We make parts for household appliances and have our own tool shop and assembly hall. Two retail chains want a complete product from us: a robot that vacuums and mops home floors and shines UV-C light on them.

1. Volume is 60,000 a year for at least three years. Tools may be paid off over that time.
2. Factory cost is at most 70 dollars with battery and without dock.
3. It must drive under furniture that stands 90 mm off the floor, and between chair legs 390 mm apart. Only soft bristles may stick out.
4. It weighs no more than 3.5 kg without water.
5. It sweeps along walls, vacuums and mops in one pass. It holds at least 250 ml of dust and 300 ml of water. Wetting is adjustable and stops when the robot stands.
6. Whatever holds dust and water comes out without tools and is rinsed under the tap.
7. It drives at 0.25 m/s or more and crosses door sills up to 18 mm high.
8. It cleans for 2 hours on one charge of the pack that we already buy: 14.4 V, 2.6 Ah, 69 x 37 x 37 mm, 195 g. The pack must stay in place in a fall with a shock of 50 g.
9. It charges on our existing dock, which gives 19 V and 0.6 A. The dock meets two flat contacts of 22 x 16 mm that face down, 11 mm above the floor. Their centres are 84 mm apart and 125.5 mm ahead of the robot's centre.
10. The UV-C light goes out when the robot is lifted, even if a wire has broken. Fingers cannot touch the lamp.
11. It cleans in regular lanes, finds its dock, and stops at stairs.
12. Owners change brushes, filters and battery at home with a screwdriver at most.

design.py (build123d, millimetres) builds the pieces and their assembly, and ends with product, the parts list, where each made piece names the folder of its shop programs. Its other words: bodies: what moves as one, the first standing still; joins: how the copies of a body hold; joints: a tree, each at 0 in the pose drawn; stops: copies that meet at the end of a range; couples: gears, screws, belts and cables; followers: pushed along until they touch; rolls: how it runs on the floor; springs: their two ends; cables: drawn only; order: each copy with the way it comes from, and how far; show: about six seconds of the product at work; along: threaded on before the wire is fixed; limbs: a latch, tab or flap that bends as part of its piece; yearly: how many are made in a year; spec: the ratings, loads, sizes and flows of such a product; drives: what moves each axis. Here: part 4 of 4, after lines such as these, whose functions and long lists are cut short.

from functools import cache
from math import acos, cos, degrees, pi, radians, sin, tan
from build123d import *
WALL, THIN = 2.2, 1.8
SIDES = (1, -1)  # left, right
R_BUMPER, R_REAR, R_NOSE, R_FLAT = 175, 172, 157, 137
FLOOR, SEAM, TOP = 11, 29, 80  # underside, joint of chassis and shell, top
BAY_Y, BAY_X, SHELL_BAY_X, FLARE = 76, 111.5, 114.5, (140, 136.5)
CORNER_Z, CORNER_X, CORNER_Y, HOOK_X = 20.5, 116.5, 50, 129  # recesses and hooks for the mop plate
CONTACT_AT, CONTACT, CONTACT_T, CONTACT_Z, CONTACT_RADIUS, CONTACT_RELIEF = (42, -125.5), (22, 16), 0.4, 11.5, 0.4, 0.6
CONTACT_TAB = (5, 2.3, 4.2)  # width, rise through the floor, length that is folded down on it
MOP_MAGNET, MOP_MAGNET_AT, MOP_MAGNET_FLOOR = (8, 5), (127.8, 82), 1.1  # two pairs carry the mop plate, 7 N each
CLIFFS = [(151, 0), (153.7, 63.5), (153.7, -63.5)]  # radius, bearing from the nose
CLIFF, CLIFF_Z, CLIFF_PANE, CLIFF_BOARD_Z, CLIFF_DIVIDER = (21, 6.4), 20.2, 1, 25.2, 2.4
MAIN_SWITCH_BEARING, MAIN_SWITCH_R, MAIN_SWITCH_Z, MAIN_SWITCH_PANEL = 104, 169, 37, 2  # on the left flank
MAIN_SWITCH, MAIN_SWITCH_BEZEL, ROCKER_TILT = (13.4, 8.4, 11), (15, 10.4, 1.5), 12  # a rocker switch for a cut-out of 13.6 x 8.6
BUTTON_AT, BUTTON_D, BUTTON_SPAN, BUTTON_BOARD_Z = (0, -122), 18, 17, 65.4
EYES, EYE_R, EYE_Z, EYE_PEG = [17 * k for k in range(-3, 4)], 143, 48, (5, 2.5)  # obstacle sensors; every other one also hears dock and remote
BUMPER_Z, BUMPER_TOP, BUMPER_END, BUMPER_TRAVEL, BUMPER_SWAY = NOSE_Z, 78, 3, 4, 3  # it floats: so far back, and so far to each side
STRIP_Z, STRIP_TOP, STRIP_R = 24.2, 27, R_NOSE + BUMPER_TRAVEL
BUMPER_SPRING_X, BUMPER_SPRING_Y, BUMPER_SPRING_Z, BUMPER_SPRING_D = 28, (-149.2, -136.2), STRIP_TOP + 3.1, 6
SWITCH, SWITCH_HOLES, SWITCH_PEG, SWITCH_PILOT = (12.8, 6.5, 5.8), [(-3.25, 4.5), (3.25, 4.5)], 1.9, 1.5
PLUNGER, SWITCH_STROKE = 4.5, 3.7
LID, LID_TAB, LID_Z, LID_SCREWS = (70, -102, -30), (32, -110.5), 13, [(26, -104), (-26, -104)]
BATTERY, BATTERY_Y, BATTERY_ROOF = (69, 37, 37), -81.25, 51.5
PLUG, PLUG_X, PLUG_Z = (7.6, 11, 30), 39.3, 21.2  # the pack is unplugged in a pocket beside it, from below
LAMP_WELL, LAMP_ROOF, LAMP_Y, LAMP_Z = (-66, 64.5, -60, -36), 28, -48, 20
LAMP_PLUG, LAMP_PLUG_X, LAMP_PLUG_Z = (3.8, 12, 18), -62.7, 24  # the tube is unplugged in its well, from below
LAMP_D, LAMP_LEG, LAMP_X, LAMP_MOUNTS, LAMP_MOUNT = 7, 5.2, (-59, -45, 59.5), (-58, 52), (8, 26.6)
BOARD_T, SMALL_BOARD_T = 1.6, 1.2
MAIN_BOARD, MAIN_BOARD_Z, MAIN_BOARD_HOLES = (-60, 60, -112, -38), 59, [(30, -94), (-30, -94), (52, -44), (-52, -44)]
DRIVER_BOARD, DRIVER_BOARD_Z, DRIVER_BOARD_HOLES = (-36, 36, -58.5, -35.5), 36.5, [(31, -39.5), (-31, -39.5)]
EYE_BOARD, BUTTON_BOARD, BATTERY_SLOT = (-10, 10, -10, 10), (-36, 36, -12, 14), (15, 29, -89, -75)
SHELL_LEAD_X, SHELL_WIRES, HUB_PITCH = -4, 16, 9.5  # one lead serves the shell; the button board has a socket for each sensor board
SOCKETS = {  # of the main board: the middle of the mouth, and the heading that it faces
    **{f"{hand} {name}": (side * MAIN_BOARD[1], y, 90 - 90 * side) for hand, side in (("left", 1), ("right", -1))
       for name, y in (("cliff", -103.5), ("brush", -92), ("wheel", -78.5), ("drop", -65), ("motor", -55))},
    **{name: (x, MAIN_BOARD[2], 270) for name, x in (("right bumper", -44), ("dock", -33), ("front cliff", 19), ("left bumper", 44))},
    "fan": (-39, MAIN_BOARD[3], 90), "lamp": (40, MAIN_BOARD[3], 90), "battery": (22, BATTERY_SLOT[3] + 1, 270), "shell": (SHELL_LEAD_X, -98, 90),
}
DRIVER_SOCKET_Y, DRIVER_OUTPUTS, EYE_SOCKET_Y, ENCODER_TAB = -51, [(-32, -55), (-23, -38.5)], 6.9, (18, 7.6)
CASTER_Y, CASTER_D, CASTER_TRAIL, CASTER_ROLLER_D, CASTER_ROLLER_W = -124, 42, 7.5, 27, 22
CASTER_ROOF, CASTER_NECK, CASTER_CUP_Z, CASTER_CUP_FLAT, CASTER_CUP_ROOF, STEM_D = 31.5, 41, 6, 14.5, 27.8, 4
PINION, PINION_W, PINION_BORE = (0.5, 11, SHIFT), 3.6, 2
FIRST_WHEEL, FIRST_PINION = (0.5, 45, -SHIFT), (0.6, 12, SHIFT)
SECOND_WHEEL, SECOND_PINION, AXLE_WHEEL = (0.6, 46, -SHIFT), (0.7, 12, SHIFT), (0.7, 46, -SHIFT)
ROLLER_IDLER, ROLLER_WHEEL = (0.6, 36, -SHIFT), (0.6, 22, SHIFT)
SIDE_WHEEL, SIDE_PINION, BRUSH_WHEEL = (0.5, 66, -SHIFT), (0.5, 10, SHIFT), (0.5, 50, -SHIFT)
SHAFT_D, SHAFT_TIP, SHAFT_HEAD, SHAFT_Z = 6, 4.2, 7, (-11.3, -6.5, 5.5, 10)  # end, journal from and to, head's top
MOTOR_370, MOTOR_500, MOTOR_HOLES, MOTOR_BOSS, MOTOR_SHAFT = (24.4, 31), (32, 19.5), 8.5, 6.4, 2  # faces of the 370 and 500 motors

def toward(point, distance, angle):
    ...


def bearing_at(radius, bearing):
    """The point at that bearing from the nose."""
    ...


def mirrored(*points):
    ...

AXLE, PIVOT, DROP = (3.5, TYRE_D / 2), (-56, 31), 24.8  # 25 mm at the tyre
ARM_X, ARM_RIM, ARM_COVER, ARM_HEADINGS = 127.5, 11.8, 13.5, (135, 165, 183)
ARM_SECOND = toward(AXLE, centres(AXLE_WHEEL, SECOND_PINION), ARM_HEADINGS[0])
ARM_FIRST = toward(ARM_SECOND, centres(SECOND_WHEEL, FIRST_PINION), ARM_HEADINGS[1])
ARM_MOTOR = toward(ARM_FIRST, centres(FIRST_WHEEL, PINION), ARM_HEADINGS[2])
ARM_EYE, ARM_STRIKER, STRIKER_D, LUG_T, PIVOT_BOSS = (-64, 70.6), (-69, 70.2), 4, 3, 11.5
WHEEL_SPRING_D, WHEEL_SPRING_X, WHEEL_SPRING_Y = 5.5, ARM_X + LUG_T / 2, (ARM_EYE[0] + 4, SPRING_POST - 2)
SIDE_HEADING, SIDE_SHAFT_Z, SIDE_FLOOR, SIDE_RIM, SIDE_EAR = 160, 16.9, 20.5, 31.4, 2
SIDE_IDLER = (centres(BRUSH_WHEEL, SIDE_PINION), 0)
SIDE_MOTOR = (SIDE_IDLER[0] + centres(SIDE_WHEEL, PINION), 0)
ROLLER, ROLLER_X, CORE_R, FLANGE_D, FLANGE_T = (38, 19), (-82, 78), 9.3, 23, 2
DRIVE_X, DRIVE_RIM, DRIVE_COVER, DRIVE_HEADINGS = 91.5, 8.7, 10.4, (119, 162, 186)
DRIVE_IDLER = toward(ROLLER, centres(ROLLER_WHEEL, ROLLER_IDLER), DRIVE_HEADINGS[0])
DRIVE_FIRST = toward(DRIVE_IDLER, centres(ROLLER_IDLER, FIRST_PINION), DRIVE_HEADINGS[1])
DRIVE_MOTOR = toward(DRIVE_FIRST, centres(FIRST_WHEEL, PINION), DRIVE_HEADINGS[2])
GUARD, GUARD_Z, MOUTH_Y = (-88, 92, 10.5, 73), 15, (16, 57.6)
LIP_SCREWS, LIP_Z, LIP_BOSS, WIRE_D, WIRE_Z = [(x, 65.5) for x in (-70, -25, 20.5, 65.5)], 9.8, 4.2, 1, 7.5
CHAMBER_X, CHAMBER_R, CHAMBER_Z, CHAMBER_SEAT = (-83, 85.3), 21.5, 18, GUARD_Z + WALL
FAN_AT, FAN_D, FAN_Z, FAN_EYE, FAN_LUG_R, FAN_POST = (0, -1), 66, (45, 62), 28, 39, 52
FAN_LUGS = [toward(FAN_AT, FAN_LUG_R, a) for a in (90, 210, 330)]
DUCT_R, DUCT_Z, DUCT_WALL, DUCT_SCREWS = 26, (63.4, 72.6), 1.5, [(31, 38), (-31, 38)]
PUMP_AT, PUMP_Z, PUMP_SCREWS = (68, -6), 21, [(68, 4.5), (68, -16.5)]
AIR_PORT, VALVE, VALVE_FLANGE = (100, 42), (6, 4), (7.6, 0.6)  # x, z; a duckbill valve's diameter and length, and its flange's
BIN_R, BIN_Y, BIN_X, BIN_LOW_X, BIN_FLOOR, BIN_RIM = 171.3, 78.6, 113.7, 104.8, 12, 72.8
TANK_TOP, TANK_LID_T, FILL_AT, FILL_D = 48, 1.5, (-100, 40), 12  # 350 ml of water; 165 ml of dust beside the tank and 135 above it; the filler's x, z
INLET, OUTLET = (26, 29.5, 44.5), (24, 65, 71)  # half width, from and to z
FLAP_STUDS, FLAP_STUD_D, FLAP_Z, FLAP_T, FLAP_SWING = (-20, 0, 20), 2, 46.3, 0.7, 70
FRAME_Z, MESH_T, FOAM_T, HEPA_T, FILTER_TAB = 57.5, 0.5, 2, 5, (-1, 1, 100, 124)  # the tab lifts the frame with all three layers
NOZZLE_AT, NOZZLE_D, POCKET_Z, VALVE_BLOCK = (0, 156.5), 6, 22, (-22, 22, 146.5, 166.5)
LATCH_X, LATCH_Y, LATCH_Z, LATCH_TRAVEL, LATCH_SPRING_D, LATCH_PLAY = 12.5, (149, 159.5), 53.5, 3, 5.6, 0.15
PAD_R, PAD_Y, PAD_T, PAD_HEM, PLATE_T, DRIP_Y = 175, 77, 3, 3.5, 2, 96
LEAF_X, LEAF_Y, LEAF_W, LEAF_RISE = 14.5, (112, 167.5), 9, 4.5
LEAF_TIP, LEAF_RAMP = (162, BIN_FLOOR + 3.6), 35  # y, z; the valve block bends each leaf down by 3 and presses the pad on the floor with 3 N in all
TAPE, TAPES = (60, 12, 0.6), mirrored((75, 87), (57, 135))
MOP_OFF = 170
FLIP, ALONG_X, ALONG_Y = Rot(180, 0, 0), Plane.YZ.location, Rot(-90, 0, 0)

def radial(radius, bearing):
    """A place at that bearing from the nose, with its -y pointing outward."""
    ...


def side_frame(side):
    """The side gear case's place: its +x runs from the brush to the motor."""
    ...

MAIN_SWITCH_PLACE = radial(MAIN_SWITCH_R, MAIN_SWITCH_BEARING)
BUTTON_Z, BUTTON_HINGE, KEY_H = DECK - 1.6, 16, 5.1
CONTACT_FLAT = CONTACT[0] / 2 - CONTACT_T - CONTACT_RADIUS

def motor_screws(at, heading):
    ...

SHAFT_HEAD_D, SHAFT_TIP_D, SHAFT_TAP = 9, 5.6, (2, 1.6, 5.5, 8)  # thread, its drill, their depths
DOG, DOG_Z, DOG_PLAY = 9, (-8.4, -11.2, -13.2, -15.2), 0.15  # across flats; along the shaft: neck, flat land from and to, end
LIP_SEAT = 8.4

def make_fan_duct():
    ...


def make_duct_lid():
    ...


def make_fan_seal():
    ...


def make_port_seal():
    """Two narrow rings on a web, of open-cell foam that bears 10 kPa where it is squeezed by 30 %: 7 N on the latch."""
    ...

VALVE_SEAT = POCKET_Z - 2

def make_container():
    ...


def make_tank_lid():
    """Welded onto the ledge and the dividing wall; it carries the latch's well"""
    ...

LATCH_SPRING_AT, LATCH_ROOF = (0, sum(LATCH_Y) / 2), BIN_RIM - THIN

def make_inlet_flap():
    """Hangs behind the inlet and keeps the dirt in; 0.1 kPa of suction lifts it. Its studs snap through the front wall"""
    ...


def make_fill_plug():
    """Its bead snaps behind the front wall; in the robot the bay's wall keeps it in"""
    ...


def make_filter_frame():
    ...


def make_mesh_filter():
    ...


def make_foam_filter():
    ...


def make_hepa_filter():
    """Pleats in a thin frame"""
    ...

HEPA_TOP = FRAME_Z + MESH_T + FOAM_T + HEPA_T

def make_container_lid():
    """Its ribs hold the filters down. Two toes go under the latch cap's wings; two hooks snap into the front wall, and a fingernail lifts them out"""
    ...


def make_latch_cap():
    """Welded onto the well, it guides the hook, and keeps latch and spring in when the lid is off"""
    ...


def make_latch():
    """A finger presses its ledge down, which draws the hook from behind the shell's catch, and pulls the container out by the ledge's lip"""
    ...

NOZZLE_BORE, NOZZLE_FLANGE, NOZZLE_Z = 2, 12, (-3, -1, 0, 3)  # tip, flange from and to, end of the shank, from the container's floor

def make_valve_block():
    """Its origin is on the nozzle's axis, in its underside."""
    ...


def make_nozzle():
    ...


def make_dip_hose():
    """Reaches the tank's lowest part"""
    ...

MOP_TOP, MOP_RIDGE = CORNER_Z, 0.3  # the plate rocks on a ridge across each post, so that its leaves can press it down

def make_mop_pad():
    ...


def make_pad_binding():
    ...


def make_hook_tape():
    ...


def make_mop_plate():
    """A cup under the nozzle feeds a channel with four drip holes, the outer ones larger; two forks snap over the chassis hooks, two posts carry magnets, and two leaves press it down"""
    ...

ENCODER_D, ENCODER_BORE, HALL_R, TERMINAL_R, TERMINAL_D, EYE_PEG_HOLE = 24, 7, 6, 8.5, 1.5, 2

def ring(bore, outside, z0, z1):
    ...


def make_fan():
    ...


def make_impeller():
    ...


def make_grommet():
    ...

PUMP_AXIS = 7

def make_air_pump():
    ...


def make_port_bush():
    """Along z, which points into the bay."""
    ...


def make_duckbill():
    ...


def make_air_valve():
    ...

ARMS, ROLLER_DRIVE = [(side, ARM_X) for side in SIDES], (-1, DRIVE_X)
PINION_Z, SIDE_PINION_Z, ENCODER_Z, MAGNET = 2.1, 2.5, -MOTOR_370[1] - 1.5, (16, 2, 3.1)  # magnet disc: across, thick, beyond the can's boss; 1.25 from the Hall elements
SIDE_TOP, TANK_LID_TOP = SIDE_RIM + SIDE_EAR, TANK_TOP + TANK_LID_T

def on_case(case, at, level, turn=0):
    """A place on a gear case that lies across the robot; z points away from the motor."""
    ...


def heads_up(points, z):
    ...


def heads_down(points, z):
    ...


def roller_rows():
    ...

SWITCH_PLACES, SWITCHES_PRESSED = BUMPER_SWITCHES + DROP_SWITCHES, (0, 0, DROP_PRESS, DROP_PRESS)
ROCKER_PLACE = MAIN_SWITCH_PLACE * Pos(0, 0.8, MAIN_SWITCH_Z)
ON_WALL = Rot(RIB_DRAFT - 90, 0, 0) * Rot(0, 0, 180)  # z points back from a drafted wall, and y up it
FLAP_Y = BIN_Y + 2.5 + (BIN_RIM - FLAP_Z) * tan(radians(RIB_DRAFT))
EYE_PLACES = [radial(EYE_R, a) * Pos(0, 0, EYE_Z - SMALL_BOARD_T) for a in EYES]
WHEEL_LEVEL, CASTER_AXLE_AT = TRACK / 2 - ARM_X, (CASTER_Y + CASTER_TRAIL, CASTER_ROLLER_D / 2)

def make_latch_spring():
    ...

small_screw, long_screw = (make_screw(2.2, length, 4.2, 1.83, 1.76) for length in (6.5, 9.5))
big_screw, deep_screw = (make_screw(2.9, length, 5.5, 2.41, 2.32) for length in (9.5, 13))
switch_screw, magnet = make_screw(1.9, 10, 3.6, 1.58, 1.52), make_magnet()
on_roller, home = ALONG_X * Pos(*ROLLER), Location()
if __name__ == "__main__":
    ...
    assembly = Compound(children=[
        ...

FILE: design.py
        *[place * small_screw for place in heads_down(LIP_SCREWS, LIP_SEAT)],  # Lip screw
        Pos(*FAN_AT) * make_fan(),  # Fan-1
        Pos(*FAN_AT) * make_impeller(),  # Impeller-1
        *[place * make_grommet() for place in heads_up(FAN_LUGS, FAN_POST)],  # Fan grommet
        *[place * ring(3.1, 4, 0, 6) for place in heads_up(FAN_LUGS, FAN_POST)],  # Grommet sleeve
        *[place * deep_screw for place in heads_up(FAN_LUGS, FAN_POST + 6)],  # Fan screw
        Pos(*FAN_AT, FAN_Z[1] - 0.3) * make_fan_seal(),  # Fan seal-1
        home * make_fan_duct(),  # Fan duct-1
        home * make_duct_lid(),  # Duct lid-1
        *[place * small_screw for place in heads_up(DUCT_SCREWS, DUCT_Z[0] + 2)],  # Duct screw
        Pos(0, BAY_Y, SEAM) * ON_WALL * make_port_seal(),  # Port seal-1
        Pos(*PUMP_AT, PUMP_Z) * make_air_pump(),  # Air pump-1
        *[place * small_screw for place in heads_up(PUMP_SCREWS, PUMP_Z + 1.5)],  # Pump screw
        Pos(AIR_PORT[0], BAY_Y, AIR_PORT[1]) * ALONG_Y * make_port_bush(),  # Port bush-1
        home * make_container(),  # Container-1
        home * make_tank_lid(),  # Tank lid-1
        Pos(FILL_AT[0], BIN_Y + 0.25, FILL_AT[1]) * ALONG_Y * FLIP * make_fill_plug(),  # Fill plug-1
        home * make_dip_hose(),  # Dip hose-1
        Pos(*NOZZLE_AT, BIN_FLOOR) * make_valve_block(),  # Valve block-1
        Pos(AIR_PORT[0], BIN_Y + 0.25, AIR_PORT[1]) * ALONG_Y * make_air_valve(),  # Air valve-1
        Pos(*NOZZLE_AT, VALVE_SEAT) * FLIP * make_duckbill(),  # Duckbill valve-1
        Pos(0, FLAP_Y, FLAP_Z) * ON_WALL * make_inlet_flap(),  # Inlet flap-1
        Pos(*NOZZLE_AT, BIN_FLOOR) * make_nozzle(),  # Nozzle-1
        home * make_filter_frame(),  # Filter frame-1
        Pos(0, 0, FRAME_Z) * make_mesh_filter(),  # Mesh filter-1
        Pos(0, 0, FRAME_Z + MESH_T) * make_foam_filter(),  # Foam filter-1
        Pos(0, 0, HEPA_TOP - HEPA_T) * make_hepa_filter(),  # HEPA filter-1
        home * make_container_lid(),  # Container lid-1
        home * make_latch(),  # Latch-1
        home * make_latch_cap(),  # Latch cap-1
        Pos(*LATCH_SPRING_AT, TANK_LID_TOP) * make_latch_spring(),  # Latch spring-1
        Pos(0, MOP_OFF) * make_mop_plate(),  # Mop plate-1
        Pos(0, MOP_OFF) * make_mop_pad(),  # Mop pad-1
        Pos(0, MOP_OFF) * make_pad_binding(),  # Pad binding-1
        *[Pos(0, MOP_OFF) * place * make_hook_tape() for place in heads_up(TAPES, PAD_T)],  # Hook tape
        *[place * magnet for place in heads_up(mirrored(MOP_MAGNET_AT), CORNER_Z + MOP_MAGNET_FLOOR)],  # Chassis magnet
        *[Pos(0, MOP_OFF) * place * magnet for place in heads_up(mirrored(MOP_MAGNET_AT), MOP_TOP - MOP_RIDGE - MOP_MAGNET[1])],  # Mop magnet
    ])


# ================================================================ Product
def named(name, *numbers):
    return [f"{name}-{n}" for n in numbers]


def every(name, count):
    return named(name, *range(1, count + 1))


def made(material, finish, *names, **words):
    return {name: {"folder": name.lower().replace(" ", "_"), "material": material, "finish": finish, **words} for name in names}


def bought(what, *names, **words):
    return {name: {"bought": what, **words} for name in names}


def put(copies, way=None, travel=0, **words):
    return {"put": [copies] if isinstance(copies, str) else copies, **({"from": list(way), "travel": travel} if way else {}), **words}


def built(name, way, travel, *steps, **words):
    """A group that is built aside, and the step that puts it in."""
    return [{"group": name, "steps": list(steps)}, put(f"@{name}", way, travel, **words)]


def hinge(name, on, at, axis, **words):
    return {"name": name, "type": "hinge", "on": on, "moves": name, "at": list(at), "axis": list(axis), **words}


def slide(name, on, at, axis, travel, **words):
    return {**hinge(name, on, at, axis, range=list(travel), **words), "type": "slide"}


def meshing(follower, driver, gear, mate, *copies):
    return {"follows": follower, "drive": driver, "ratio": -mate[1] / gear[1], "between": list(copies)}


def world(place, *point):
    return [round(v, 2) for v in (place * Pos(*point)).position]


def heading(place, *way):
    return [round(v, 4) for v in (Rot(place.orientation) * Pos(*way)).position]


X, Y, UP, DOWN, AHEAD = (1, 0, 0), (0, 1, 0), (0, 0, 1), (0, 0, -1), (0, -1, 0)
BODY, BLACK, BLUE, GREY, WHITE, RUBBER = "#45444d plastic", "#232328 plastic", "#55c0ea plastic", "#b4b6b4 plastic", "#f0eee6 plastic", "black rubber"
HANDS = [("left", 1, 1), ("right", -1, 2)]  # name, side, number of its copies
MOTOR_THREADS = [{"male": False, "d": 3, "pitch": 0.5, "from": [*at, 0], "to": [*at, -3.5]} for at in motor_screws((0, 0), 0)]
WHEEL_MOTOR, ROLLER_MOTOR, SIDE_MOTOR_NAME = "brushed DC motor 370, 12 V 3 W 5100 rpm", "brushed DC motor 370, 12 V 6 W 9000 rpm", "brushed DC motor 500, 12 V 1 W 4800 rpm"
FAN_NAME, SWITCH_NAME = "brushless fan motor 14.4 V 18 W 15000 rpm with impeller, volute and driver", "lever microswitch, changeover, 30 V 1 A, snaps over at 2 +-0.5 of 3.7 mm"

pieces = {
    **made("ABS", BODY, "Chassis", "Battery lid", "Guard", "Lip clamp", "Valve block"),
    **made("ABS", BLACK, "Top shell", "Bumper", "Bumper strip", "Left wheel housing", "Right wheel housing", "Pivot cap", "Wheel hub", "Side case", "Side cover",
           "Roller housing", "Fan duct", "Duct lid", "Latch", "Mop plate", "Cliff baffle"),
    **made("ABS", BLUE, "Brush hub", "Roller core", "Row carrier", "Roller plug", "Filter frame"),
    **made("ABS", "clear", "Container", "Tank lid", "Container lid", "Latch cap"),
    **made("ASA", GREY, "Lamp grille"),
    **made("PC", GREY, "Button"),
    **made("PC", "#140a14 plastic", "Bumper window"),
    **made("PC", "clear", "Cliff window"),
    **made("PA6-GF30", BLACK, "Left arm", "Right arm", "Left arm cover", "Right arm cover", "Roller case", "Roller case cover"),
    **made("acetal (POM)", WHITE, "First gear", "Second gear", "Axle gear", "Roller idler", "Roller gear", "Side idler", "Brush gear"),
    **made("acetal (POM)", BLUE, "Caster cup"),
    **made("acetal (POM)", BLACK, "Caster roller", "Bearing block", "Drive dog"),
    **made("TPE", "#55565c rubber", "Tyre"),
    **made("TPE", RUBBER, "Brush spider", "Scraper lip"),
    **made("TPE", "#38383e rubber", "Roller blade"),
    **made("silicone", "#c8c8c4 rubber", "Lamp mount"),
    **made("silicone", "clear", "Fill plug", "Inlet flap"),
    **made("foam", "black foam", "Fan seal", "Port seal", "Battery pad", "Foam filter"),
    **made("fabric", "#8f8c90 fabric", "Mesh filter"),
    **made("fabric", "#b5d5f2 fabric", "Mop pad"),
    **made("aluminium 3003-H14", "polished aluminium", "Reflector"),
    **made("brass C260", "nickel", "Charging contact", set=True),
    **made("brass C360", "brass", "Pinion"),
    **made("stainless steel 303", "stainless steel", "Nozzle"),

    **made("stainless steel 304", "stainless steel", "Guard wire", "Latch spring"),
    **made("spring steel", "steel", "Wheel spring", "Bumper spring"),
    **made("cold-heading steel C10C", "zinc steel", "Pivot pin", "Caster stem"),
    **made("cold-heading steel C10C", "blackened steel", "Drive shaft", "Brush shaft",
           threads=[{"male": False, "d": SHAFT_TAP[0], "pitch": 0.4, "from": [0, 0, SHAFT_Z[0]], "to": [0, 0, SHAFT_Z[0] + SHAFT_TAP[2]]}]),
    **made("FR4", "green", "Main board", "Lamp driver", "Button board", "Obstacle board", "Beacon board", "Encoder board"),
    **made("FR4", "black", "Cliff board"),
    **bought("tempered glass disc 300 x 3, printed on the back", "Glass", material="glass", finish="#101014 plastic", grams=528),
    **bought("lithium-ion battery pack 4S1P 18650, 14.4 V 2600 mAh with protection and thermistor", "Battery", finish="#2a6fc9 plastic", grams=195),
    **bought("UV-C cold cathode lamp 254 nm 2 W, U-shaped", "UV lamp", material="glass", finish="clear", grams=12),
    **bought(WHEEL_MOTOR, "Wheel motor", finish="zinc steel", grams=36, threads=MOTOR_THREADS),
    **bought(WHEEL_MOTOR, "Wheel rotor", finish="steel", grams=17),
    **bought(ROLLER_MOTOR, "Roller motor", finish="zinc steel", grams=38, threads=MOTOR_THREADS),
    **bought(ROLLER_MOTOR, "Roller rotor", finish="steel", grams=18),
    **bought(SIDE_MOTOR_NAME, "Side motor", finish="zinc steel", grams=31, threads=MOTOR_THREADS),
    **bought(SIDE_MOTOR_NAME, "Side rotor", finish="steel", grams=14),
    **bought(FAN_NAME, "Fan", finish=BLACK, grams=90),
    **bought(FAN_NAME, "Impeller", finish=WHITE, grams=25),
    **bought("diaphragm air pump 12 V 1 W", "Air pump", finish=WHITE, grams=18),
    **bought(SWITCH_NAME, "Switch", finish=BLACK, grams=1),
    **bought(SWITCH_NAME, "Switch plunger", finish=WHITE, grams=0.1),
    **bought("rocker switch 15 x 10, snap-in, on-off, 24 V 6 A", "Main switch", finish=BLACK, grams=2),
    **bought("rocker switch 15 x 10, snap-in, on-off, 24 V 6 A", "Rocker", finish=BLACK, grams=0.4),
    **bought("ferrite encoder magnet 16 x 2, 14 poles", "Encoder magnet", finish="#303030 plastic", grams=1.8),
    **bought("rubber grommet 4 x 6 x 2", "Fan grommet", material="rubber", finish=RUBBER, grams=0.3),
    **bought("brass spacer sleeve 3.1 x 4 x 6", "Grommet sleeve", material="brass", finish="brass", grams=0.3),
    **bought("wire-to-wire plug pair, 3 poles at 3 mm, 5 A", "Battery plug", material="PA6", finish=BLACK, grams=3),
    **bought("wire-to-wire lamp plug pair, 2 poles at 8 mm, 1.4 kV, snap-in", "Lamp plug", material="PA6", finish=WHITE, grams=1),
    **bought("MAGNET 8x5", "Chassis magnet", "Mop magnet"),
    **bought("bulkhead hose connector, 4 to 3.3", "Port bush", material="PP", finish=WHITE, grams=0.4),
    **bought("silicone duckbill valve 6 x 9 with flange, opens at 1 kPa", "Air valve", material="silicone", finish="#c8c8c4 rubber", grams=0.2),
    **bought("silicone duckbill valve 6 with flange, opens at 1 kPa", "Duckbill valve", material="silicone", finish="#c8c8c4 rubber", grams=0.1),
    **bought("silicone hose 4 x 6", "Dip hose", material="silicone", finish="clear", grams=1.2, tube=6),
    **bought("pleated HEPA filter, washable, with a foam edge 1 thick", "HEPA filter", material="felt", finish="#a09ca0 fabric", grams=20),
    **bought("nylon bristle tuft 2.4 x 60", "Tuft", material="PA6", finish="#141416 plastic", grams=0.5, flexible=True),
    **bought("nylon strip brush, back 2.1 x 2.6, 11 high when free, cut to 47", "Bristle row", material="PA6", finish="#141416 plastic", grams=0.5, flexible=True),
    **bought("hook tape 12 wide, self-adhesive, cut to 60", "Hook tape", material="fabric", finish="black fabric", grams=0.3),
    **bought("polyester binding tape 10 wide", "Pad binding", material="fabric", finish="#eef0f6 fabric", grams=2),
    **bought("sintered bronze bush ISO 2795 6x9x4", "Side bush", material="sintered bronze", finish="bronze", grams=1),
    **bought("sintered bronze bush ISO 2795 3x6x4", "Roller bush", material="sintered bronze", finish="bronze", grams=0.6),
    **bought("BEARING 686", "Inner ring", "Outer ring"),
    **bought("DIN6799 3.2", "Caster clip"),
    **bought("ISO2338 2x16", "Gear pin"),
    **bought("ISO2338 2x14", "Short gear pin"),
    **bought("grooved pin 3 x 16, ISO 8745, grooved half its length", "Roller pin", material="steel", finish="steel", grams=0.9),
    **bought("ISO2338 3x30", "Caster axle"),
    **bought("ISO7045 M3x5 with locking patch", "Motor screw"),
    **bought("ISO7045 M2x6 with locking patch", "Hub screw"),
    **bought("TAPPING 1.9x10", "Switch screw"),
    **bought("TAPPING 2.2x6.5", "Button screw", "Obstacle screw", "Board screw", "Case screw", "Foot screw", "Reflector screw", "Duct screw", "Pump screw"),
    **bought("TAPPING 2.2x6.5", "Bumper screw", "Lip screw", "Grille screw", finish="blackened steel"),
    **bought("TAPPING 2.2x9.5", "Side screw", "Chamber screw"),
    **bought("TAPPING 2.2x9.5", "Rim screw", "Lid screw", finish="blackened steel"),
    **bought("TAPPING 2.9x9.5", "Cap screw", "Housing screw", finish="blackened steel"),
    **bought("TAPPING 2.9x13", "Shell screw", "Fan screw", finish="blackened steel"),
}

CONTAINER = ["Container-1", "Tank lid-1", "Fill plug-1", "Dip hose-1", "Valve block-1", "Air valve-1", "Duckbill valve-1", "Inlet flap-1", "Nozzle-1", "Filter frame-1", "Mesh filter-1",
             "Foam filter-1", "HEPA filter-1", "Container lid-1", "Latch cap-1", "Latch spring-1"]
bodies = {
    "frame": ["Chassis-1"],
    "bumper": ["Bumper-1", "Bumper window-1", "Bumper strip-1", *every("Bumper screw", 10)],
    "caster": ["Caster cup-1", "Caster stem-1", "Caster clip-1", "Caster axle-1"],
    "caster roller": ["Caster roller-1"],
    "roller": ["Roller core-1", *every("Row carrier", 9), *every("Roller blade", 9), *every("Bristle row", 9), "Roller plug-1", "Roller pin-1", "Drive dog-1", "Hub screw-5", "Drive shaft-3", "Roller gear-1", *named("Inner ring", 5, 6)],
    "roller idler": ["Roller idler-1"],
    "roller first gear": ["First gear-3"],
    "roller rotor": ["Roller rotor-1", "Pinion-3"],
    "fan": ["Impeller-1"],
    "container": CONTAINER,
    "latch": ["Latch-1"],
    "mop": ["Mop plate-1", "Mop pad-1", "Pad binding-1", *every("Hook tape", len(TAPES)), *every("Mop magnet", 2)],
    "main switch": ["Rocker-1"],
}
joins = [
    ["Glass-1", "Top shell-1", "glue"],
    ["Bumper window-1", "Bumper-1", "glue"], *[[copy, "Chassis-1", "glue"] for copy in every("Cliff window", 3)],
    *[[copy, "Chassis-1", "glue"] for copy in ["Battery pad-1", *every("Chassis magnet", 2)]],
    *[[copy, "Chassis-1", "stake"] for copy in every("Charging contact", 2)],  # the tabs are folded down inside
    ["Port bush-1", "Chassis-1", "press"], ["Lamp plug-1", "Chassis-1", "snap"],
    ["UV lamp-1", "Lamp mount-1", "press"],
    ["Caster stem-1", "Caster cup-1", "press"], ["Caster axle-1", "Caster cup-1", "snap"], ["Caster clip-1", "Caster stem-1", "snap"],
    *[[copy, "Roller case-1", "press"] for copy in every("Short gear pin", 2) + named("Outer ring", 5, 6)],
    *[[copy, "Drive shaft-3", "press"] for copy in ["Roller gear-1", *named("Inner ring", 5, 6)]],
    ["Pinion-3", "Roller rotor-1", "press"],
    *[[copy, "Roller core-1", "weld"] for copy in every("Row carrier", 9)],
    *[[f"{name}-{n}", f"Row carrier-{n}", "press"] for name in ("Roller blade", "Bristle row") for n in range(1, 10)],
    ["Roller plug-1", "Roller core-1", "weld"], ["Roller pin-1", "Roller plug-1", "press"], ["Roller bush-1", "Bearing block-1", "press"],
    ["Guard-1", "Chassis-1", "snap"],
    *[[copy, "Fan-1", "snap"] for copy in every("Fan grommet", 3)],
    ["Duct lid-1", "Fan duct-1", "weld"], ["Port seal-1", "Roller housing-1", "glue"],
    ["Tank lid-1", "Container-1", "weld"], ["Valve block-1", "Container-1", "weld"], ["Latch cap-1", "Tank lid-1", "weld"], ["Valve block-1", "Nozzle-1", "overmould"],
    *[[copy, "Container-1", "press"] for copy in ("Dip hose-1", "Air valve-1", "Fill plug-1", "Inlet flap-1")],
    ["Mesh filter-1", "Filter frame-1", "glue"],
    ["Container lid-1", "Container-1", "snap"],
    ["Pad binding-1", "Mop pad-1", "sew"],
    *[[copy, "Mop pad-1", "glue"] for copy in every("Hook tape", len(TAPES))],  # the pad's loops hold on these, and peel off to be washed
    *[[copy, "Mop plate-1", "glue"] for copy in every("Mop magnet", 2) + every("Hook tape", len(TAPES))],
]
joints = [
    slide("bumper", "frame", (0, -R_BUMPER, STRIP_Z), Y, (0, BUMPER_TRAVEL)),
    hinge("caster", "frame", (0, CASTER_Y, CASTER_ROOF), UP),
    hinge("caster roller", "caster", (0, *CASTER_AXLE_AT), X),
    *[hinge(name, "frame", (-DRIVE_X, *at), X) for name, at in (("roller", ROLLER), ("roller idler", DRIVE_IDLER), ("roller first gear", DRIVE_FIRST), ("roller rotor", DRIVE_MOTOR))],
    hinge("fan", "frame", (*FAN_AT, FAN_Z[0]), UP),
    hinge("main switch", "frame", world(ROCKER_PLACE, 0, 0), UP, range=[0, 2 * ROCKER_TILT], holds_by=["Rocker-1", "Main switch-1"]),
    slide("container", "frame", (0, BIN_Y, SEAM), Y, (0, 100), comes_out=True, after={"latch": LATCH_TRAVEL}),
    slide("latch", "container", (*LATCH_SPRING_AT, LATCH_Z), DOWN, (0, LATCH_TRAVEL)),
    slide("mop", "frame", (0, PAD_Y + MOP_OFF, PAD_T), AHEAD, (0, MOP_OFF), comes_out=True),
]
stops = [
    {"joint": "bumper", "at": 0, "between": ["Bumper strip-1", "Top shell-1"]},
    {"joint": "bumper", "at": BUMPER_TRAVEL, "between": ["Bumper strip-1", "Chassis-1"]},
    {"joint": "mop", "at": MOP_OFF, "between": ["Mop plate-1", "Chassis-1"]},
    {"joint": "latch", "at": 0, "between": ["Latch-1", "Latch cap-1"]},
    {"joint": "latch", "at": LATCH_TRAVEL, "between": ["Latch-1", "Container-1"]},
]
couples = [
    meshing("roller idler", "roller", ROLLER_IDLER, ROLLER_WHEEL, "Roller idler-1", "Roller gear-1"),
    meshing("roller first gear", "roller idler", FIRST_PINION, ROLLER_IDLER, "First gear-3", "Roller idler-1"),
    meshing("roller rotor", "roller first gear", PINION, FIRST_WHEEL, "Pinion-3", "First gear-3"),
]
drives = [
    {"joint": "roller", "by": ["Roller motor-1", "Roller rotor-1"], "rated": 0.04, "peak": 0.16, "speed": 7200, "brake": False},
    {"joint": "fan", "by": ["Fan-1", "Impeller-1"], "rated": 0.008, "peak": 0.02, "speed": 90000, "brake": False},
]
springs = [{"copy": "Latch spring-1", "from": ["container", [*LATCH_SPRING_AT, TANK_LID_TOP]], "to": ["latch", [*LATCH_SPRING_AT, LATCH_ROOF]]}]
followers = []
limbs = [
    {"name": "button", "of": "Button-1", "box": [[-11, -11, BUTTON_Z - 2], [11, BUTTON_HINGE - 2, TOP + 1]], "at": [0, BUTTON_AT[1] + BUTTON_HINGE - 2, BUTTON_Z + 0.55], "axis": list(X), "range": [0, 1.8]},
    {"name": "flap", "of": "Inlet flap-1", "box": [[-30, -20, -0.5], [30, INLET[2] - 0.5 - FLAP_Z, 2]], "at": [0, round(FLAP_Y + FLAP_T / 2, 2), INLET[2] - 0.5], "axis": list(X), "range": [0, FLAP_SWING]},
]

for hand, side, n in HANDS:
    arm, wheel, brush, pair = f"{hand} arm", f"{hand} wheel", f"{hand} brush", (2 * n - 1, 2 * n)
    case, housing = f"{hand.title()} arm-1", f"{hand.title()} wheel housing-1"
    bodies |= {
        arm: [case, f"{hand.title()} arm cover-1", *named("Case screw", 3 * n - 2, 3 * n - 1, 3 * n), f"Wheel motor-{n}", *named("Motor screw", *pair), f"Encoder board-{n}",
              *named("Gear pin", n, n + 2), *named("Outer ring", *pair), f"Pivot pin-{n}"],
        wheel: [f"Wheel hub-{n}", f"Tyre-{n}", f"Hub screw-{n}", f"Drive shaft-{n}", f"Axle gear-{n}", *named("Inner ring", *pair)],
        f"{hand} second gear": [f"Second gear-{n}"],
        f"{hand} first gear": [f"First gear-{n}"],
        f"{wheel} rotor": [f"Wheel rotor-{n}", f"Pinion-{n}", f"Encoder magnet-{n}"],
        brush: [f"Brush hub-{n}", f"Brush spider-{n}", *named("Tuft", 3 * n - 2, 3 * n - 1, 3 * n), f"Hub screw-{n + 2}", f"Brush shaft-{n}", f"Brush gear-{n}"],
        f"{brush} idler": [f"Side idler-{n}"],
        f"{brush} rotor": [f"Side rotor-{n}", f"Pinion-{n + 3}"],
        f"{hand} bumper switch": [f"Switch plunger-{n}"],
        f"{hand} drop switch": [f"Switch plunger-{n + 2}"],
    }
    joins += [
        *[[copy, case, "press"] for copy in named("Gear pin", n, n + 2) + named("Outer ring", *pair) + [f"Pivot pin-{n}"]],
        *[[copy, f"Drive shaft-{n}", "press"] for copy in [f"Axle gear-{n}", *named("Inner ring", *pair)]],
        *[[copy, f"Wheel rotor-{n}", "press"] for copy in (f"Pinion-{n}", f"Encoder magnet-{n}")],
        [f"Encoder board-{n}", f"Wheel motor-{n}", "solder"], [f"Tyre-{n}", f"Wheel hub-{n}", "press"],
        *[[copy, f"Side case-{n}", "press"] for copy in [f"Gear pin-{n + 4}", *named("Side bush", *pair)]],
        [f"Brush gear-{n}", f"Brush shaft-{n}", "press"], [f"Pinion-{n + 3}", f"Side rotor-{n}", "press"], [f"Brush spider-{n}", f"Brush hub-{n}", "press"],
        *[[copy, f"Brush spider-{n}", "overmould"] for copy in named("Tuft", 3 * n - 2, 3 * n - 1, 3 * n)],
    ]
    joints += [
        hinge(arm, "frame", (side * ARM_X, *PIVOT), (-1, 0, 0), range=[0, DROP], lifted=True),
        *[hinge(name, arm, (side * ARM_X, *at), X) for name, at in ((wheel, AXLE), (f"{hand} second gear", ARM_SECOND), (f"{hand} first gear", ARM_FIRST), (f"{wheel} rotor", ARM_MOTOR))],
        *[hinge(name, "frame", world(side_frame(side), *at, SIDE_RIM), UP) for name, at in ((brush, (0, 0)), (f"{brush} idler", SIDE_IDLER), (f"{brush} rotor", SIDE_MOTOR))],
        *[slide(f"{hand} {name} switch", "frame", world(SWITCH_PLACES[k], 0, 0, SWITCH[2] / 2), heading(SWITCH_PLACES[k], 0, 1, 0), (-SWITCHES_PRESSED[k], round(SWITCH_STROKE - SWITCHES_PRESSED[k], 2)))
          for name, k in (("bumper", n - 1), ("drop", n + 1))],
    ]
    stops += [{"joint": arm, "at": at, "between": [case, housing]} for at in (0, DROP)]
    couples += [
        meshing(f"{hand} second gear", wheel, SECOND_PINION, AXLE_WHEEL, f"Second gear-{n}", f"Axle gear-{n}"),
        meshing(f"{hand} first gear", f"{hand} second gear", FIRST_PINION, SECOND_WHEEL, f"First gear-{n}", f"Second gear-{n}"),
        meshing(f"{wheel} rotor", f"{hand} first gear", PINION, FIRST_WHEEL, f"Pinion-{n}", f"First gear-{n}"),
        meshing(f"{brush} idler", brush, SIDE_PINION, BRUSH_WHEEL, f"Side idler-{n}", f"Brush gear-{n}"),
        meshing(f"{brush} rotor", f"{brush} idler", PINION, SIDE_WHEEL, f"Pinion-{n + 3}", f"Side idler-{n}"),
    ]
    drives += [
        {"joint": wheel, "by": [f"Wheel motor-{n}", f"Wheel rotor-{n}"], "rated": 0.15, "peak": 0.5, "speed": 510, "brake": False},
        {"joint": brush, "by": [f"Side motor-{n}", f"Side rotor-{n}"], "rated": 0.03, "peak": 0.12, "speed": 960, "brake": False},
    ]
    followers += [
        {"joint": f"{hand} bumper switch", "between": [f"Switch plunger-{n}", "Bumper strip-1"], "toward": -1},
        {"joint": f"{hand} drop switch", "between": [f"Switch plunger-{n + 2}", case], "toward": -1},
        {"joint": f"{hand} fork", "between": [f"{hand} fork", "Chassis-1"], "toward": -1},
        {"joint": f"{hand} leaf", "between": [f"{hand} leaf", "Valve block-1"], "toward": -1},
    ]
    x0, x1 = sorted((side * (HOOK_X - 6.5), side * (HOOK_X - 1)))
    limbs += [{"name": f"{hand} fork", "of": "Mop plate-1", "box": [[x0, CORNER_Y, PAD_T - 1], [x1, PAD_Y - 1, CORNER_Z]], "at": [side * (HOOK_X - 4.5), PAD_Y - 1 + MOP_OFF, FLOOR], "axis": [0, 0, -side], "range": [0, 4.6]}]
    x0, x1 = sorted(side * (LEAF_X + s * (LEAF_W / 2 + 0.6)) for s in SIDES)
    limbs += [{"name": f"{hand} leaf", "of": "Mop plate-1", "box": [[x0, LEAF_Y[0] + 0.5, PAD_T - 1], [x1, LEAF_Y[1] + 0.6, LEAF_TIP[1] + 1]],
               "at": [side * LEAF_X, LEAF_Y[0] + 0.5 + MOP_OFF, PAD_T + PLATE_T / 2], "axis": [-1, 0, 0], "range": [0, 4.6]}]
    springs += [
        {"copy": f"Wheel spring-{n}", "from": [arm, [side * WHEEL_SPRING_X, WHEEL_SPRING_Y[0], ARM_EYE[1]]], "to": ["frame", [side * WHEEL_SPRING_X, WHEEL_SPRING_Y[1], ARM_EYE[1]]]},
        {"copy": f"Bumper spring-{n}", **{end: [body, [side * BUMPER_SPRING_X, y, BUMPER_SPRING_Z]] for end, body, y in zip(("from", "to"), ("bumper", "frame"), BUMPER_SPRING_Y)}},
    ]


def geared(case, cover, motor, gears, pins, out, n):
    """The steps that build gear case n, whose cover faces out. No press force goes through a bearing's balls."""
    back = tuple(-v for v in out)
    tip_bearing, head_bearing = ([f"Outer ring-{k}", f"Inner ring-{k}"] for k in (2 * n - 1, 2 * n))
    return [
        # The first bearing is pressed up to the shaft's head by its inner ring, and with the shaft into the case by its outer ring
        put(case), *built(f"shaft {n}", out, 30, put(f"Drive shaft-{n}"), put(head_bearing, back, 20)),
        # The second is pressed by both rings at once, while a stepped anvil backs the shaft's head and the case's boss
        put(tip_bearing, back, 20), put(pins, out, 25),
        *built(f"motor {n}", back, 25, *motor), put(named("Motor screw", 2 * n - 1, 2 * n), out, 20), put(f"Pinion-{n}", out, 20),
        put(f"First gear-{n}", out, 20), put(gears[0], out, 20), put(gears[1], out, 15),  # the shaft's tip stands on the anvil for its gear
        put(cover, out, 15), put(named("Case screw", 3 * n - 2, 3 * n - 1, 3 * n), out, 15),
    ]


def wheel_module(hand, side, n):
    out, back = (side, 0, 0), (-side, 0, 0)
    motor = [put([f"Wheel motor-{n}", f"Wheel rotor-{n}"]), put(f"Encoder board-{n}", back, 15), put(f"Encoder magnet-{n}", back, 10)]
    return built(
        f"{hand} wheel module", UP, 100,
        *geared(f"{hand.title()} arm-1", f"{hand.title()} arm cover-1", motor, [f"Second gear-{n}", f"Axle gear-{n}"], named("Gear pin", n, n + 2), out, n),
        *built(f"{hand} wheel", back, 50, put(f"Wheel hub-{n}"), put(f"Tyre-{n}", back, 25)), put(f"Hub screw-{n}", back, 20), put(f"Pivot pin-{n}", back, 45))


def side_drive(hand, side, n):
    return built(
        f"{hand} side drive", UP, 80,
        put(f"Side case-{n}"), put(f"Side bush-{2 * n - 1}", DOWN, 10), put(f"Side bush-{2 * n}", UP, 20), put(f"Gear pin-{n + 4}", UP, 20),
        *built(f"shaft {n + 3}", UP, 30, put(f"Brush shaft-{n}"), put(f"Brush gear-{n}", UP, 10)), put(f"Side idler-{n}", UP, 15),
        *built(f"{hand} side cover", UP, 15, put(f"Side cover-{n}"), put([f"Side motor-{n}", f"Side rotor-{n}"], UP, 15),
               put(named("Motor screw", 2 * n + 5, 2 * n + 6), DOWN, 10), put(f"Pinion-{n + 3}", DOWN, 10)))


def side_brush(hand, side, n):
    return built(f"{hand} brush", DOWN, 20, put(named("Tuft", 3 * n - 2, 3 * n - 1, 3 * n)), put(f"Brush spider-{n}", in_place="poured"), put(f"Brush hub-{n}", DOWN, 15))


def on_core(name):
    return [put(copy, heading(place, 0, 1, 0), 15) for copy, place in zip(every(name, 9), roller_rows())]


def switches(*numbers):
    return [put([f"Switch-{n}", f"Switch plunger-{n}"], UP, 60) for n in numbers]


def swung(at, axis, angle):
    return {"at": list(at), "axis": list(axis), "angle": angle}


order = [
    put("Chassis-1"),
    put(every("Charging contact", 2), DOWN, 20), *[put(every(f"Cliff {name}", 3), DOWN, 20) for name in ("board", "baffle", "window")], put(every("Chassis magnet", 2), UP, 50),
    *built("caster", DOWN, 45, put("Caster cup-1"), put("Caster stem-1", DOWN, 40), *built("caster roller", DOWN, 30, put("Caster roller-1"), put("Caster axle-1", X, 35))),
    put("Caster clip-1", (-1, 0, 0), 10),
    *built("roller drive", UP, 80, *geared("Roller case-1", "Roller case cover-1", [put(["Roller motor-1", "Roller rotor-1"])], ["Roller idler-1", "Roller gear-1"],
                                           every("Short gear pin", 2), (-1, 0, 0), 3), put("Drive dog-1", X, 15), put("Hub screw-5", X, 15)),
    put(every("Foot screw", 2), UP, 50), put("Roller housing-1", UP, 70), put(every("Chamber screw", 4), DOWN, 20), put("Port seal-1", Y, 20),
    *[step for hand in HANDS for step in side_drive(*hand) + wheel_module(*hand)], put(every("Side screw", 6), UP, 50),
    put(every("Pivot cap", 2), path=[[0, 0, 1], [0, -32, 0], [0, 0, 60]]), put(every("Cap screw", 4), UP, 25),
    put(["Left wheel housing-1", "Right wheel housing-1"], UP, 70), put(every("Housing screw", 6), UP, 60), *switches(3, 4), put(every("Wheel spring", 2), UP, 20),
    put("Air pump-1", UP, 60), put(every("Pump screw", 2), UP, 50), put("Port bush-1", UP, 30),
    put(["Main switch-1", "Rocker-1"], UP, 30), put("Lamp plug-1", UP, 40), put("Battery plug-1", path=[[-11, 0, 0], [0, 0, 45]]),
    *built("fan", UP, 50, put(["Fan-1", "Impeller-1"]), put(every("Fan grommet", 3), UP, 15), put(every("Grommet sleeve", 3), UP, 15)), put(every("Fan screw", 3), UP, 30), put("Fan seal-1", UP, 20),
    *built("duct", UP, 30, put("Fan duct-1"), put("Duct lid-1", UP, 10)), put(every("Duct screw", 2), UP, 20),
    put("Lamp driver-1", UP, 40), put(named("Board screw", 1, 2), UP, 40), put("Main board-1", UP, 25), put(named("Board screw", 3, 4, 5, 6), UP, 25),
    *switches(1, 2), put(every("Switch screw", 2), UP, 50), put("Bumper strip-1", UP, 70), put(every("Bumper spring", 2), UP, 50),
    *built("container", Y, 110, put("Container-1"), put("Dip hose-1", UP, 60), put("Air valve-1", AHEAD, 15), put("Inlet flap-1", path=[[0, 7, 0], [0, 0, 50]]),
           *built("valve block", DOWN, 20, put("Nozzle-1"), put("Valve block-1", UP, 10), put("Duckbill valve-1", UP, 15)),
           put("Tank lid-1", UP, 35), put("Fill plug-1", AHEAD, 15), put("Latch spring-1", UP, 30), put("Latch-1", UP, 30), put("Latch cap-1", UP, 10),
           *built("filter", UP, 30, put("Filter frame-1"), put("Mesh filter-1", UP, 25), put("Foam filter-1", UP, 25), put("HEPA filter-1", UP, 25)),
           put("Container lid-1", turn=swung((0, BIN_R - 1, BIN_RIM), X, -5), path=[[0, -2, 0.2], [0, 0, 20]])),
    # The shell's one lead is plugged in while the shell is held 120 above its seat
    *built("shell", UP, 70, put("Top shell-1"), put("Button-1", DOWN, 60), put("Button board-1", DOWN, 50), put(every("Button screw", 2), DOWN, 50),
           put(every("Obstacle board", 3) + every("Beacon board", 4), DOWN, 30), put(every("Obstacle screw", 7), DOWN, 30)),
    put(every("Shell screw", 6), DOWN, 75), put(every("Rim screw", 2), DOWN, 35), put("Glass-1", UP, 10),
    *built("bumper", UP, 70, put("Bumper-1"), put("Bumper window-1", AHEAD, 20)), put(every("Bumper screw", 10), DOWN, 20),
    put("Reflector-1", DOWN, 30), put(every("Reflector screw", 2), DOWN, 30),
    *built("lamp", DOWN, 30, put("UV lamp-1"), put("Lamp mount-1", (-1, 0, 0), 15), put("Lamp mount-2", X, 15)),
    put("Lamp grille-1", DOWN, 20), put(every("Grille screw", 3), DOWN, 15),
    put("Battery pad-1", DOWN, 50), put("Battery-1", DOWN, 50),
    put("Battery lid-1", turn=swung((0, LID[2], LID_Z + WALL), X, 6), path=[[0, -0.7, -0.07], [0, 0, -25]]),
    put(every("Lid screw", 2), DOWN, 15),
    *built("roller", None, 0, put("Roller core-1"), put("Roller plug-1", X, 15), put("Roller pin-1", X, 20), *on_core("Row carrier"), *on_core("Roller blade"), *on_core("Bristle row"),
           *built("bearing block", X, 15, put("Bearing block-1"), put("Roller bush-1", (-1, 0, 0), 10)),
           turn=swung((-DRIVE_X - (DOG_Z[1] + DOG_Z[2]) / 2, *ROLLER), Y, 7), path=[[6.2, 0, -0.76], [0, 0, -45]]),
    *built("guard", None, 0, put("Guard-1"), put(every("Guard wire", 2), DOWN, 10), put("Scraper lip-1", DOWN, 15), put("Lip clamp-1", DOWN, 15), put(every("Lip screw", 4), DOWN, 15),
           turn=swung((0, GUARD[2], CHAMBER_SEAT), X, -18), path=[[0, 1.8, -0.6], [0, 0, -30]]),
    *[step for hand in HANDS for step in side_brush(*hand)], put(named("Hub screw", 3, 4), DOWN, 15),
    *built("mop", Y, 20, put("Mop plate-1"), put(every("Mop magnet", 2), UP, 10), put(every("Hook tape", len(TAPES)), DOWN, 10),
           *built("pad", DOWN, 10, put("Mop pad-1"), put("Pad binding-1", DOWN, 10))),
]


def lead(d, finish, start, *between, end, body="frame", aside=0):
    """Start and end are (point, direction); the end may ride on another body; aside shifts the points between to the left."""
    points = [Vector(p) for p in (start[0], *between, end[0])]
    ways = [((c - b).normalized() + (b - a).normalized()).normalized() for a, b, c in zip(points, points[1:], points[2:])]
    points[1:-1] = [p + Vector(UP).cross(way).normalized() * aside for p, way in zip(points[1:], ways)]
    stations = zip(["frame"] * (len(points) - 1) + [body], points, [start[1], *ways, end[1]])
    return {"d": d, "finish": finish, "through": [[on, [round(v, 1) for v in p], [round(v, 2) for v in way]] for on, p, way in stations]}


def socket(name, pin=0, height=2.6):
    """Where a wire leaves a socket of the main board, that far from its middle and above the board."""
    x, y, facing = SOCKETS[name]
    return (*toward(toward((x, y), -2, facing), pin, facing + 90), MAIN_BOARD_Z + BOARD_T + height), (*toward((0, 0), 1, facing), 0)


def spread(count, pitch=1):
    return [pitch * (k - (count - 1) / 2) for k in range(count)]


def side_by_side(starts, ends, way, *between, d=0.9, body="frame"):
    """Wires from those starts to those ends, which they reach along the way."""
    return [lead(d, colour, start, *between, end=(end, way), body=body, aside=aside) for colour, start, end, aside in zip(WIRE_COLOURS, starts, ends, spread(len(starts), d))]


def ribbon(name, pins, ends, way, *between, **words):
    return side_by_side([socket(name, pin) for pin in pins], ends, way, *between, **words)


def through(d, finish, *stations):
    return {"d": d, "finish": finish, "through": [["frame", [round(v, 2) for v in at], [round(v, 2) for v in way]] for at, way in stations]}


def pair(name, ends, way, *between, poles=2):
    """From the outer poles of a JST PH plug."""
    return ribbon(name, spread(2, 2 * (poles - 1)), ends, way, *between, d=1.2)


def fine_pair(name, ends, way, *between, poles=2):
    """From the outer poles of a JST ZH plug."""
    return side_by_side([socket(name, pin, 1.8) for pin in spread(2, 1.5 * (poles - 1))], ends, way, *between)


def obstacle_lead(k):
    """From a socket of its own on the button board."""
    bearing, steps, cores = EYES[k], abs(k - 3), 3 if k % 2 else 5
    side, x, y = (1 if bearing > 0 else -1), HUB_PITCH * (k - 3), BUTTON_AT[1] + BUTTON_BOARD[2]
    trunk = [(*bearing_at(133 - steps, side * a), 60 + steps) for a in range(8 + 4 * steps, abs(bearing) - 4, 11)]
    starts = [((x + pin, y + 1, BUTTON_BOARD_Z + BOARD_T + 1.5), AHEAD) for pin in spread(cores)]
    ends = [world(EYE_PLACES[k], pin, EYE_SOCKET_Y, SMALL_BOARD_T + 4.3) for pin in spread(cores)]
    return side_by_side(starts, ends, DOWN, (x + side * steps, y - 3.5, 66), *trunk, d=0.8)


def shell_wire(k, pin):
    """It lies folded over the main board, 135 long, so that the shell can be held above it while it is plugged in."""
    ((x, y, z), _), top = socket("shell", pin), BUTTON_BOARD_Z + BOARD_T + 2.6
    return through(0.9, WIRE_COLOURS[k % len(WIRE_COLOURS)], ((x, y, z), Y), ((x, -80, z + 1.8), Y), ((x, -46, z + 1.8), Y), ((x, -42, z + 5.8), UP), ((x, -46, z + 9.8), AHEAD),
                   ((x, -85, z + 9), AHEAD), ((x, BUTTON_AT[1] + BUTTON_BOARD[3] - 2, top), AHEAD))


def battery_leads(k, colour):
    """One pole: from the board down through its slot, round a loop that lets the plug be drawn out below, and from the plug to the pack. Plus goes by the main switch."""
    x, z = SOCKETS["battery"][0] + 3.96 * k, MAIN_BOARD_Z + BOARD_T
    low, turn = z - 4.7, BATTERY_Y + 17 - 1.8 * k
    down = [((x, BATTERY_SLOT[3] + 10, z + 5), AHEAD), ((x, BATTERY_SLOT[3] - 3, z + 5), AHEAD), ((x, BATTERY_SLOT[3] - 8, z), DOWN), ((x, BATTERY_SLOT[3] - 3, low), Y)]
    into_plug = [((PLUG_X - 1 - 1.8 * k, BATTERY_Y + 5, low), AHEAD), ((PLUG_X - 1 - 1.8 * k, BATTERY_Y, PLUG_Z + PLUG[2]), DOWN)]
    to_pack = lead(1.5, colour, ((PLUG_X + 0.2, BATTERY_Y + 3 * k, PLUG_Z), DOWN), end=((BATTERY[0] / 2, BATTERY_Y + 3 * k, PLUG_Z - 5), BACK_X))
    if k >= 0:
        return [through(1.5, colour, *down, ((30, turn, low), X), *into_plug), to_pack]
    outward, tab = heading(MAIN_SWITCH_PLACE, 0, -1, 0), lambda side: world(MAIN_SWITCH_PLACE, 3.45 * side, MAIN_SWITCH[2] + 5, MAIN_SWITCH_Z)
    run = lambda z: [((46, -58, 47 + z), (0.8, 0.4, -0.4)), ((62, -44, 41 + z), Y), ((68, -6, 42 + z), (0.6, 0.8, 0)), ((95, 26, 40 + z), (0.3, 1, 0)), ((112, 52, 34 + z), X)]
    back = [(at, [-v for v in way]) for at, way in reversed(run(2))]
    return [through(1.5, colour, *down, ((28, turn + 3, low), X), *run(0), (tab(-1), outward)),
            through(1.5, colour, (tab(1), [-v for v in outward]), *back, ((PLUG_X + 0.8, BATTERY_Y + 14, low), AHEAD), *into_plug), to_pack]


def cliff_lead(name, cliff, cores, *between):
    return ribbon(name, spread(4, 2)[:cores], [world(radial(*cliff), x, 0, CLIFF_TOP) for x in spread(4)], DOWN, *between, d=0.8)

# Supply: the pack gives VBAT, 14.4 V and 5 A at most, through its plug, the main switch and a 5 A fuse; a step-down converter makes 3.3 V, 1 A from it for
#   controller, WiFi, gyroscope and sensors; a P-channel MOSFET passes it on as the rail of all motors, which are pulsed down to their 12 V.
# The dock gives 19 V, 0.6 A through the two contacts to a charger chip that needs no controller: it wakes a flat pack, holds 0.6 A and then 16.8 V, and reads the thermistor.
# Wheel motors: one DRV8871 bridge each, which limits them to 0.64 A, or 0.5 N m at the wheel; a six-wire lead to the encoder board carries the motor, 3.3 V and both Hall outputs.
# Roller motor (cut off at 2 A by its shunt, and held to 4.8 W at the lowest suction), side motors (at 0.3 A by theirs), air pump (0.1 A): one low-side MOSFET with a freewheel diode each, and a pair of wires.
# Fan (1.3 A): its own driver; motor rail, ground, PWM and tacho in a four-wire lead.
# Lamp (0.2 A): VBAT through the make contacts of both wheel-drop switches and a MOSFET to the inverter, two high-voltage wires from there through a plug to the tube.
#   A second MOSFET in that path conducts only while all three cliff boards return echoes in step with their pulses; an oscillator gives the pulses, without the controller.
# Cliff boards (with the tape's Hall sensor) and bumper switches: inputs of the controller. Obstacle and beacon boards plug into the button board, and share its lead.
# Two-wire leads are keyed at the main board: JST PH (2 A) with 2 poles for motors, 3 for drop switches and 5 for the dock; JST ZH (1 A) with 2 for bumper switches and 3 for the lamp.
# Stop: the button clears a flip-flop, and a dropped wheel opens its switch; either cuts the motor rail and the lamp without the controller. There are no brakes.
RED, YELLOW, PINK, BACK_X = "#c0281e rubber", "#e0c030 rubber", "#f0d0d8 rubber", (-1, 0, 0)
WIRE_COLOURS = [RED, RUBBER, YELLOW, "#2a6fc9 rubber", "#3a9a4a rubber", "#f0f0f0 rubber"]
DRIVER_Z, CLIFF_TOP = DRIVER_BOARD_Z + BOARD_T + 2.6, CLIFF_BOARD_Z + SMALL_BOARD_T + 4.3
ROLLER_TAIL = on_case(ROLLER_DRIVE, DRIVE_MOTOR, -MOTOR_370[1] - 3, DRIVE_HEADINGS[2])
CONTACT_TOP = (CONTACT_AT[0] - CONTACT_FLAT + CONTACT_TAB[2] / 2, CONTACT_AT[1], CONTACT_Z + CONTACT_TAB[1] + CONTACT_T)
cables = [
    *[wire for k, colour in zip(spread(3), (RED, YELLOW, RUBBER)) for wire in battery_leads(k, colour)],
    lead(1.2, RED, socket("dock", -4), (-31, -120, 57), (-18, -118, 48), (18, -116, 46), (30, -123, 36), end=(CONTACT_TOP, DOWN)),
    lead(1.2, RUBBER, socket("dock", 4), (-34, -121, 56), (-32, -124, 40), end=((-CONTACT_TOP[0], *CONTACT_TOP[1:]), DOWN)),
    *[shell_wire(k, pin) for k, pin in enumerate(spread(SHELL_WIRES, 2))],
    *cliff_lead("front cliff", CLIFFS[0], 4, (18, -122, 55), (14, -129, 43), (6, -144, 38)),
    *[wire for k in range(len(EYES)) for wire in obstacle_lead(k)],
    *ribbon("fan", spread(4, 2), [(-14, FAN_AT[1] + y, 39) for y in spread(4, 1.2)], X, (-42, -28, 59), (-43, -16, 47), (-32, -4, 39), d=1.2),
    *pair("right motor", [world(ROLLER_TAIL, s * TERMINAL_R, 0, 0) for s in SIDES], BACK_X, (-66, -48, 60), (-59, -30, 53), (-49, -12, 45)),
    *pair("left motor", [(PUMP_AT[0] - 15, PUMP_AT[1] + 3 * s, PUMP_Z + 2 * PUMP_AXIS) for s in SIDES], DOWN, (66, -48, 60), (61, -30, 52), (55, -16, 46)),
    *fine_pair("lamp", [(DRIVER_BOARD[1] - 2, DRIVER_SOCKET_Y + s, DRIVER_Z) for s in SIDES], BACK_X, (42, -30, 57), (44, -35, 47), (44, -46, 42), poles=3),
    *[lead(1, PINK, ((*at, DRIVER_BOARD_Z + BOARD_T), UP), (at[0] - 7, LAMP_Y + 9.5 * s, 46), (-54, LAMP_Y + 9.5 * s, 49), end=((LAMP_PLUG_X, LAMP_Y + 4 * s, LAMP_PLUG_Z + LAMP_PLUG[2]), DOWN))
      for at, s in zip(DRIVER_OUTPUTS, (-1, 1))],
    *[lead(1, PINK, ((LAMP_PLUG_X, LAMP_Y + 4 * s, LAMP_PLUG_Z), DOWN), (LAMP_PLUG_X - 1.5, LAMP_Y + 7 * s, LAMP_Z - 3), end=((LAMP_X[0], LAMP_Y + LAMP_LEG * s, LAMP_Z - 1), X)) for s in SIDES],
    lead(4, "clear", ((PUMP_AT[0] + 14, PUMP_AT[1], PUMP_Z + 2 * PUMP_AXIS + 5), UP), (84.5, 7, 58), (95, 36, 55), end=((AIR_PORT[0], BAY_Y - 9, AIR_PORT[1]), Y)),
]
for hand, side, n in HANDS:
    here = lambda *points: [(side * x, y, z) for x, y, z in points]
    encoder, tail = on_case((side, ARM_X), ARM_MOTOR, ENCODER_Z - SMALL_BOARD_T - 1.8, ARM_HEADINGS[2]), side_frame(side) * Pos(*SIDE_MOTOR, SIDE_TOP + MOTOR_500[1] + 3)
    cables += [
        *ribbon(f"{hand} wheel", spread(6, 2), [world(encoder, ENCODER_TAB[0], y, 0) for y in spread(6, 1.5)], Y, *here((76, -82, 66), (90, -78, 60)), body=f"{hand} arm"),
        lead(1, RED, socket(f"{hand} brush", -side), *here((72, -91, 63)), end=(world(tail, -TERMINAL_R, 0, 0), DOWN)),
        lead(1, RUBBER, socket(f"{hand} brush", side), *here((65, -89.5, 63.4), (67.3, -84.7, 63.4), (64, -80.5, 61.3)), end=(world(tail, TERMINAL_R, 0, 0), DOWN)),
        *cliff_lead(f"{hand} cliff", CLIFFS[n], 3, *here((76, -103, 57), (94, -94, 42), (118, -80, 40), (132, -72, 38))),
        *pair(f"{hand} drop", [world(SWITCH_PLACES[n + 1], 2 * s, SWITCH[1], 3) for s in SIDES], (side, 0, 0), *here((80, -65, 68), (98, -68, 71)), poles=3),
        *fine_pair(f"{hand} bumper", [world(SWITCH_PLACES[n - 1], 0.7 * s, 1.5, SWITCH[2]) for s in SIDES], DOWN, *here((45, -120, 56), (52, -118, 45), (67, -117, 41))),
    ]

# The roller throws dirt back onto its lip and up the throat; the side brushes sweep it inward
CLEANING = {"roller": 2880, "left brush": -720, "right brush": 720, "fan": 7200}
product = {
    "name": "Robot vacuum and mop with UV-C lamp",
    "yearly": 60000,
    "pieces": pieces, "bodies": bodies, "joins": joins, "joints": joints, "stops": stops, "couples": couples, "followers": followers, "springs": springs, "limbs": limbs,
    "drives": drives, "cables": cables, "order": order,
    "rolls": {"along": list(AHEAD), "wheels": [["left wheel", "Tyre-1"], ["right wheel", "Tyre-2"], ["caster roller", "Caster roller-1"]]},
    "show": [
        {"move": {"mop": MOP_OFF}, "seconds": 0.8},
        {"light": True, "seconds": 0.2},
        {"move": {"roll": 450, **CLEANING}, "seconds": 2.2, "steady": True},
        {"move": {"bumper": BUMPER_TRAVEL}, "seconds": 0.3},
        {"move": {"bumper": 0, "roll": 350, "caster": 180, **{name: 1.5 * turn for name, turn in CLEANING.items()}}, "seconds": 1.1},
        {"move": {"mop": 0}, "seconds": 0.6},
        {"move": {"latch": LATCH_TRAVEL}, "seconds": 0.3},
        {"move": {"container": 90}, "seconds": 0.9},
    ],
    "spec": {
        "size": [2 * R_BUMPER, None, TOP], "grams": 3000, "volts": 14.4, "run_hours": 2,
        "loads": [{"on": "Battery-1", "newtons": 96, "way": list(DOWN)}],  # the pack at 50 g, in a fall
        "flows": [  # air to the filters, air from them to the fan's outlet, water
            {"of": "air", "bar": 0.02, "in": [0, ROLLER[0] + 17, FLOOR + 4], "out": [0, BIN_Y + 25, INLET[1] + 5], "open": {"flap": FLAP_SWING}, "bore": 8},
            {"of": "air", "bar": 0.02, "in": [0, BIN_Y + 10, OUTLET[1] + 3], "out": [FAN_AT[0] + FAN_D / 2 + 5, FAN_AT[1] + 22, FAN_Z[0] + 8], "bore": 4},
            {"of": "water", "bar": 0.02, "in": [FILL_AT[0], BIN_Y + 15, FILL_AT[1]], "out": [*NOZZLE_AT, BIN_FLOOR + NOZZLE_Z[0] + 1], "bore": 1},
        ],
    },
}
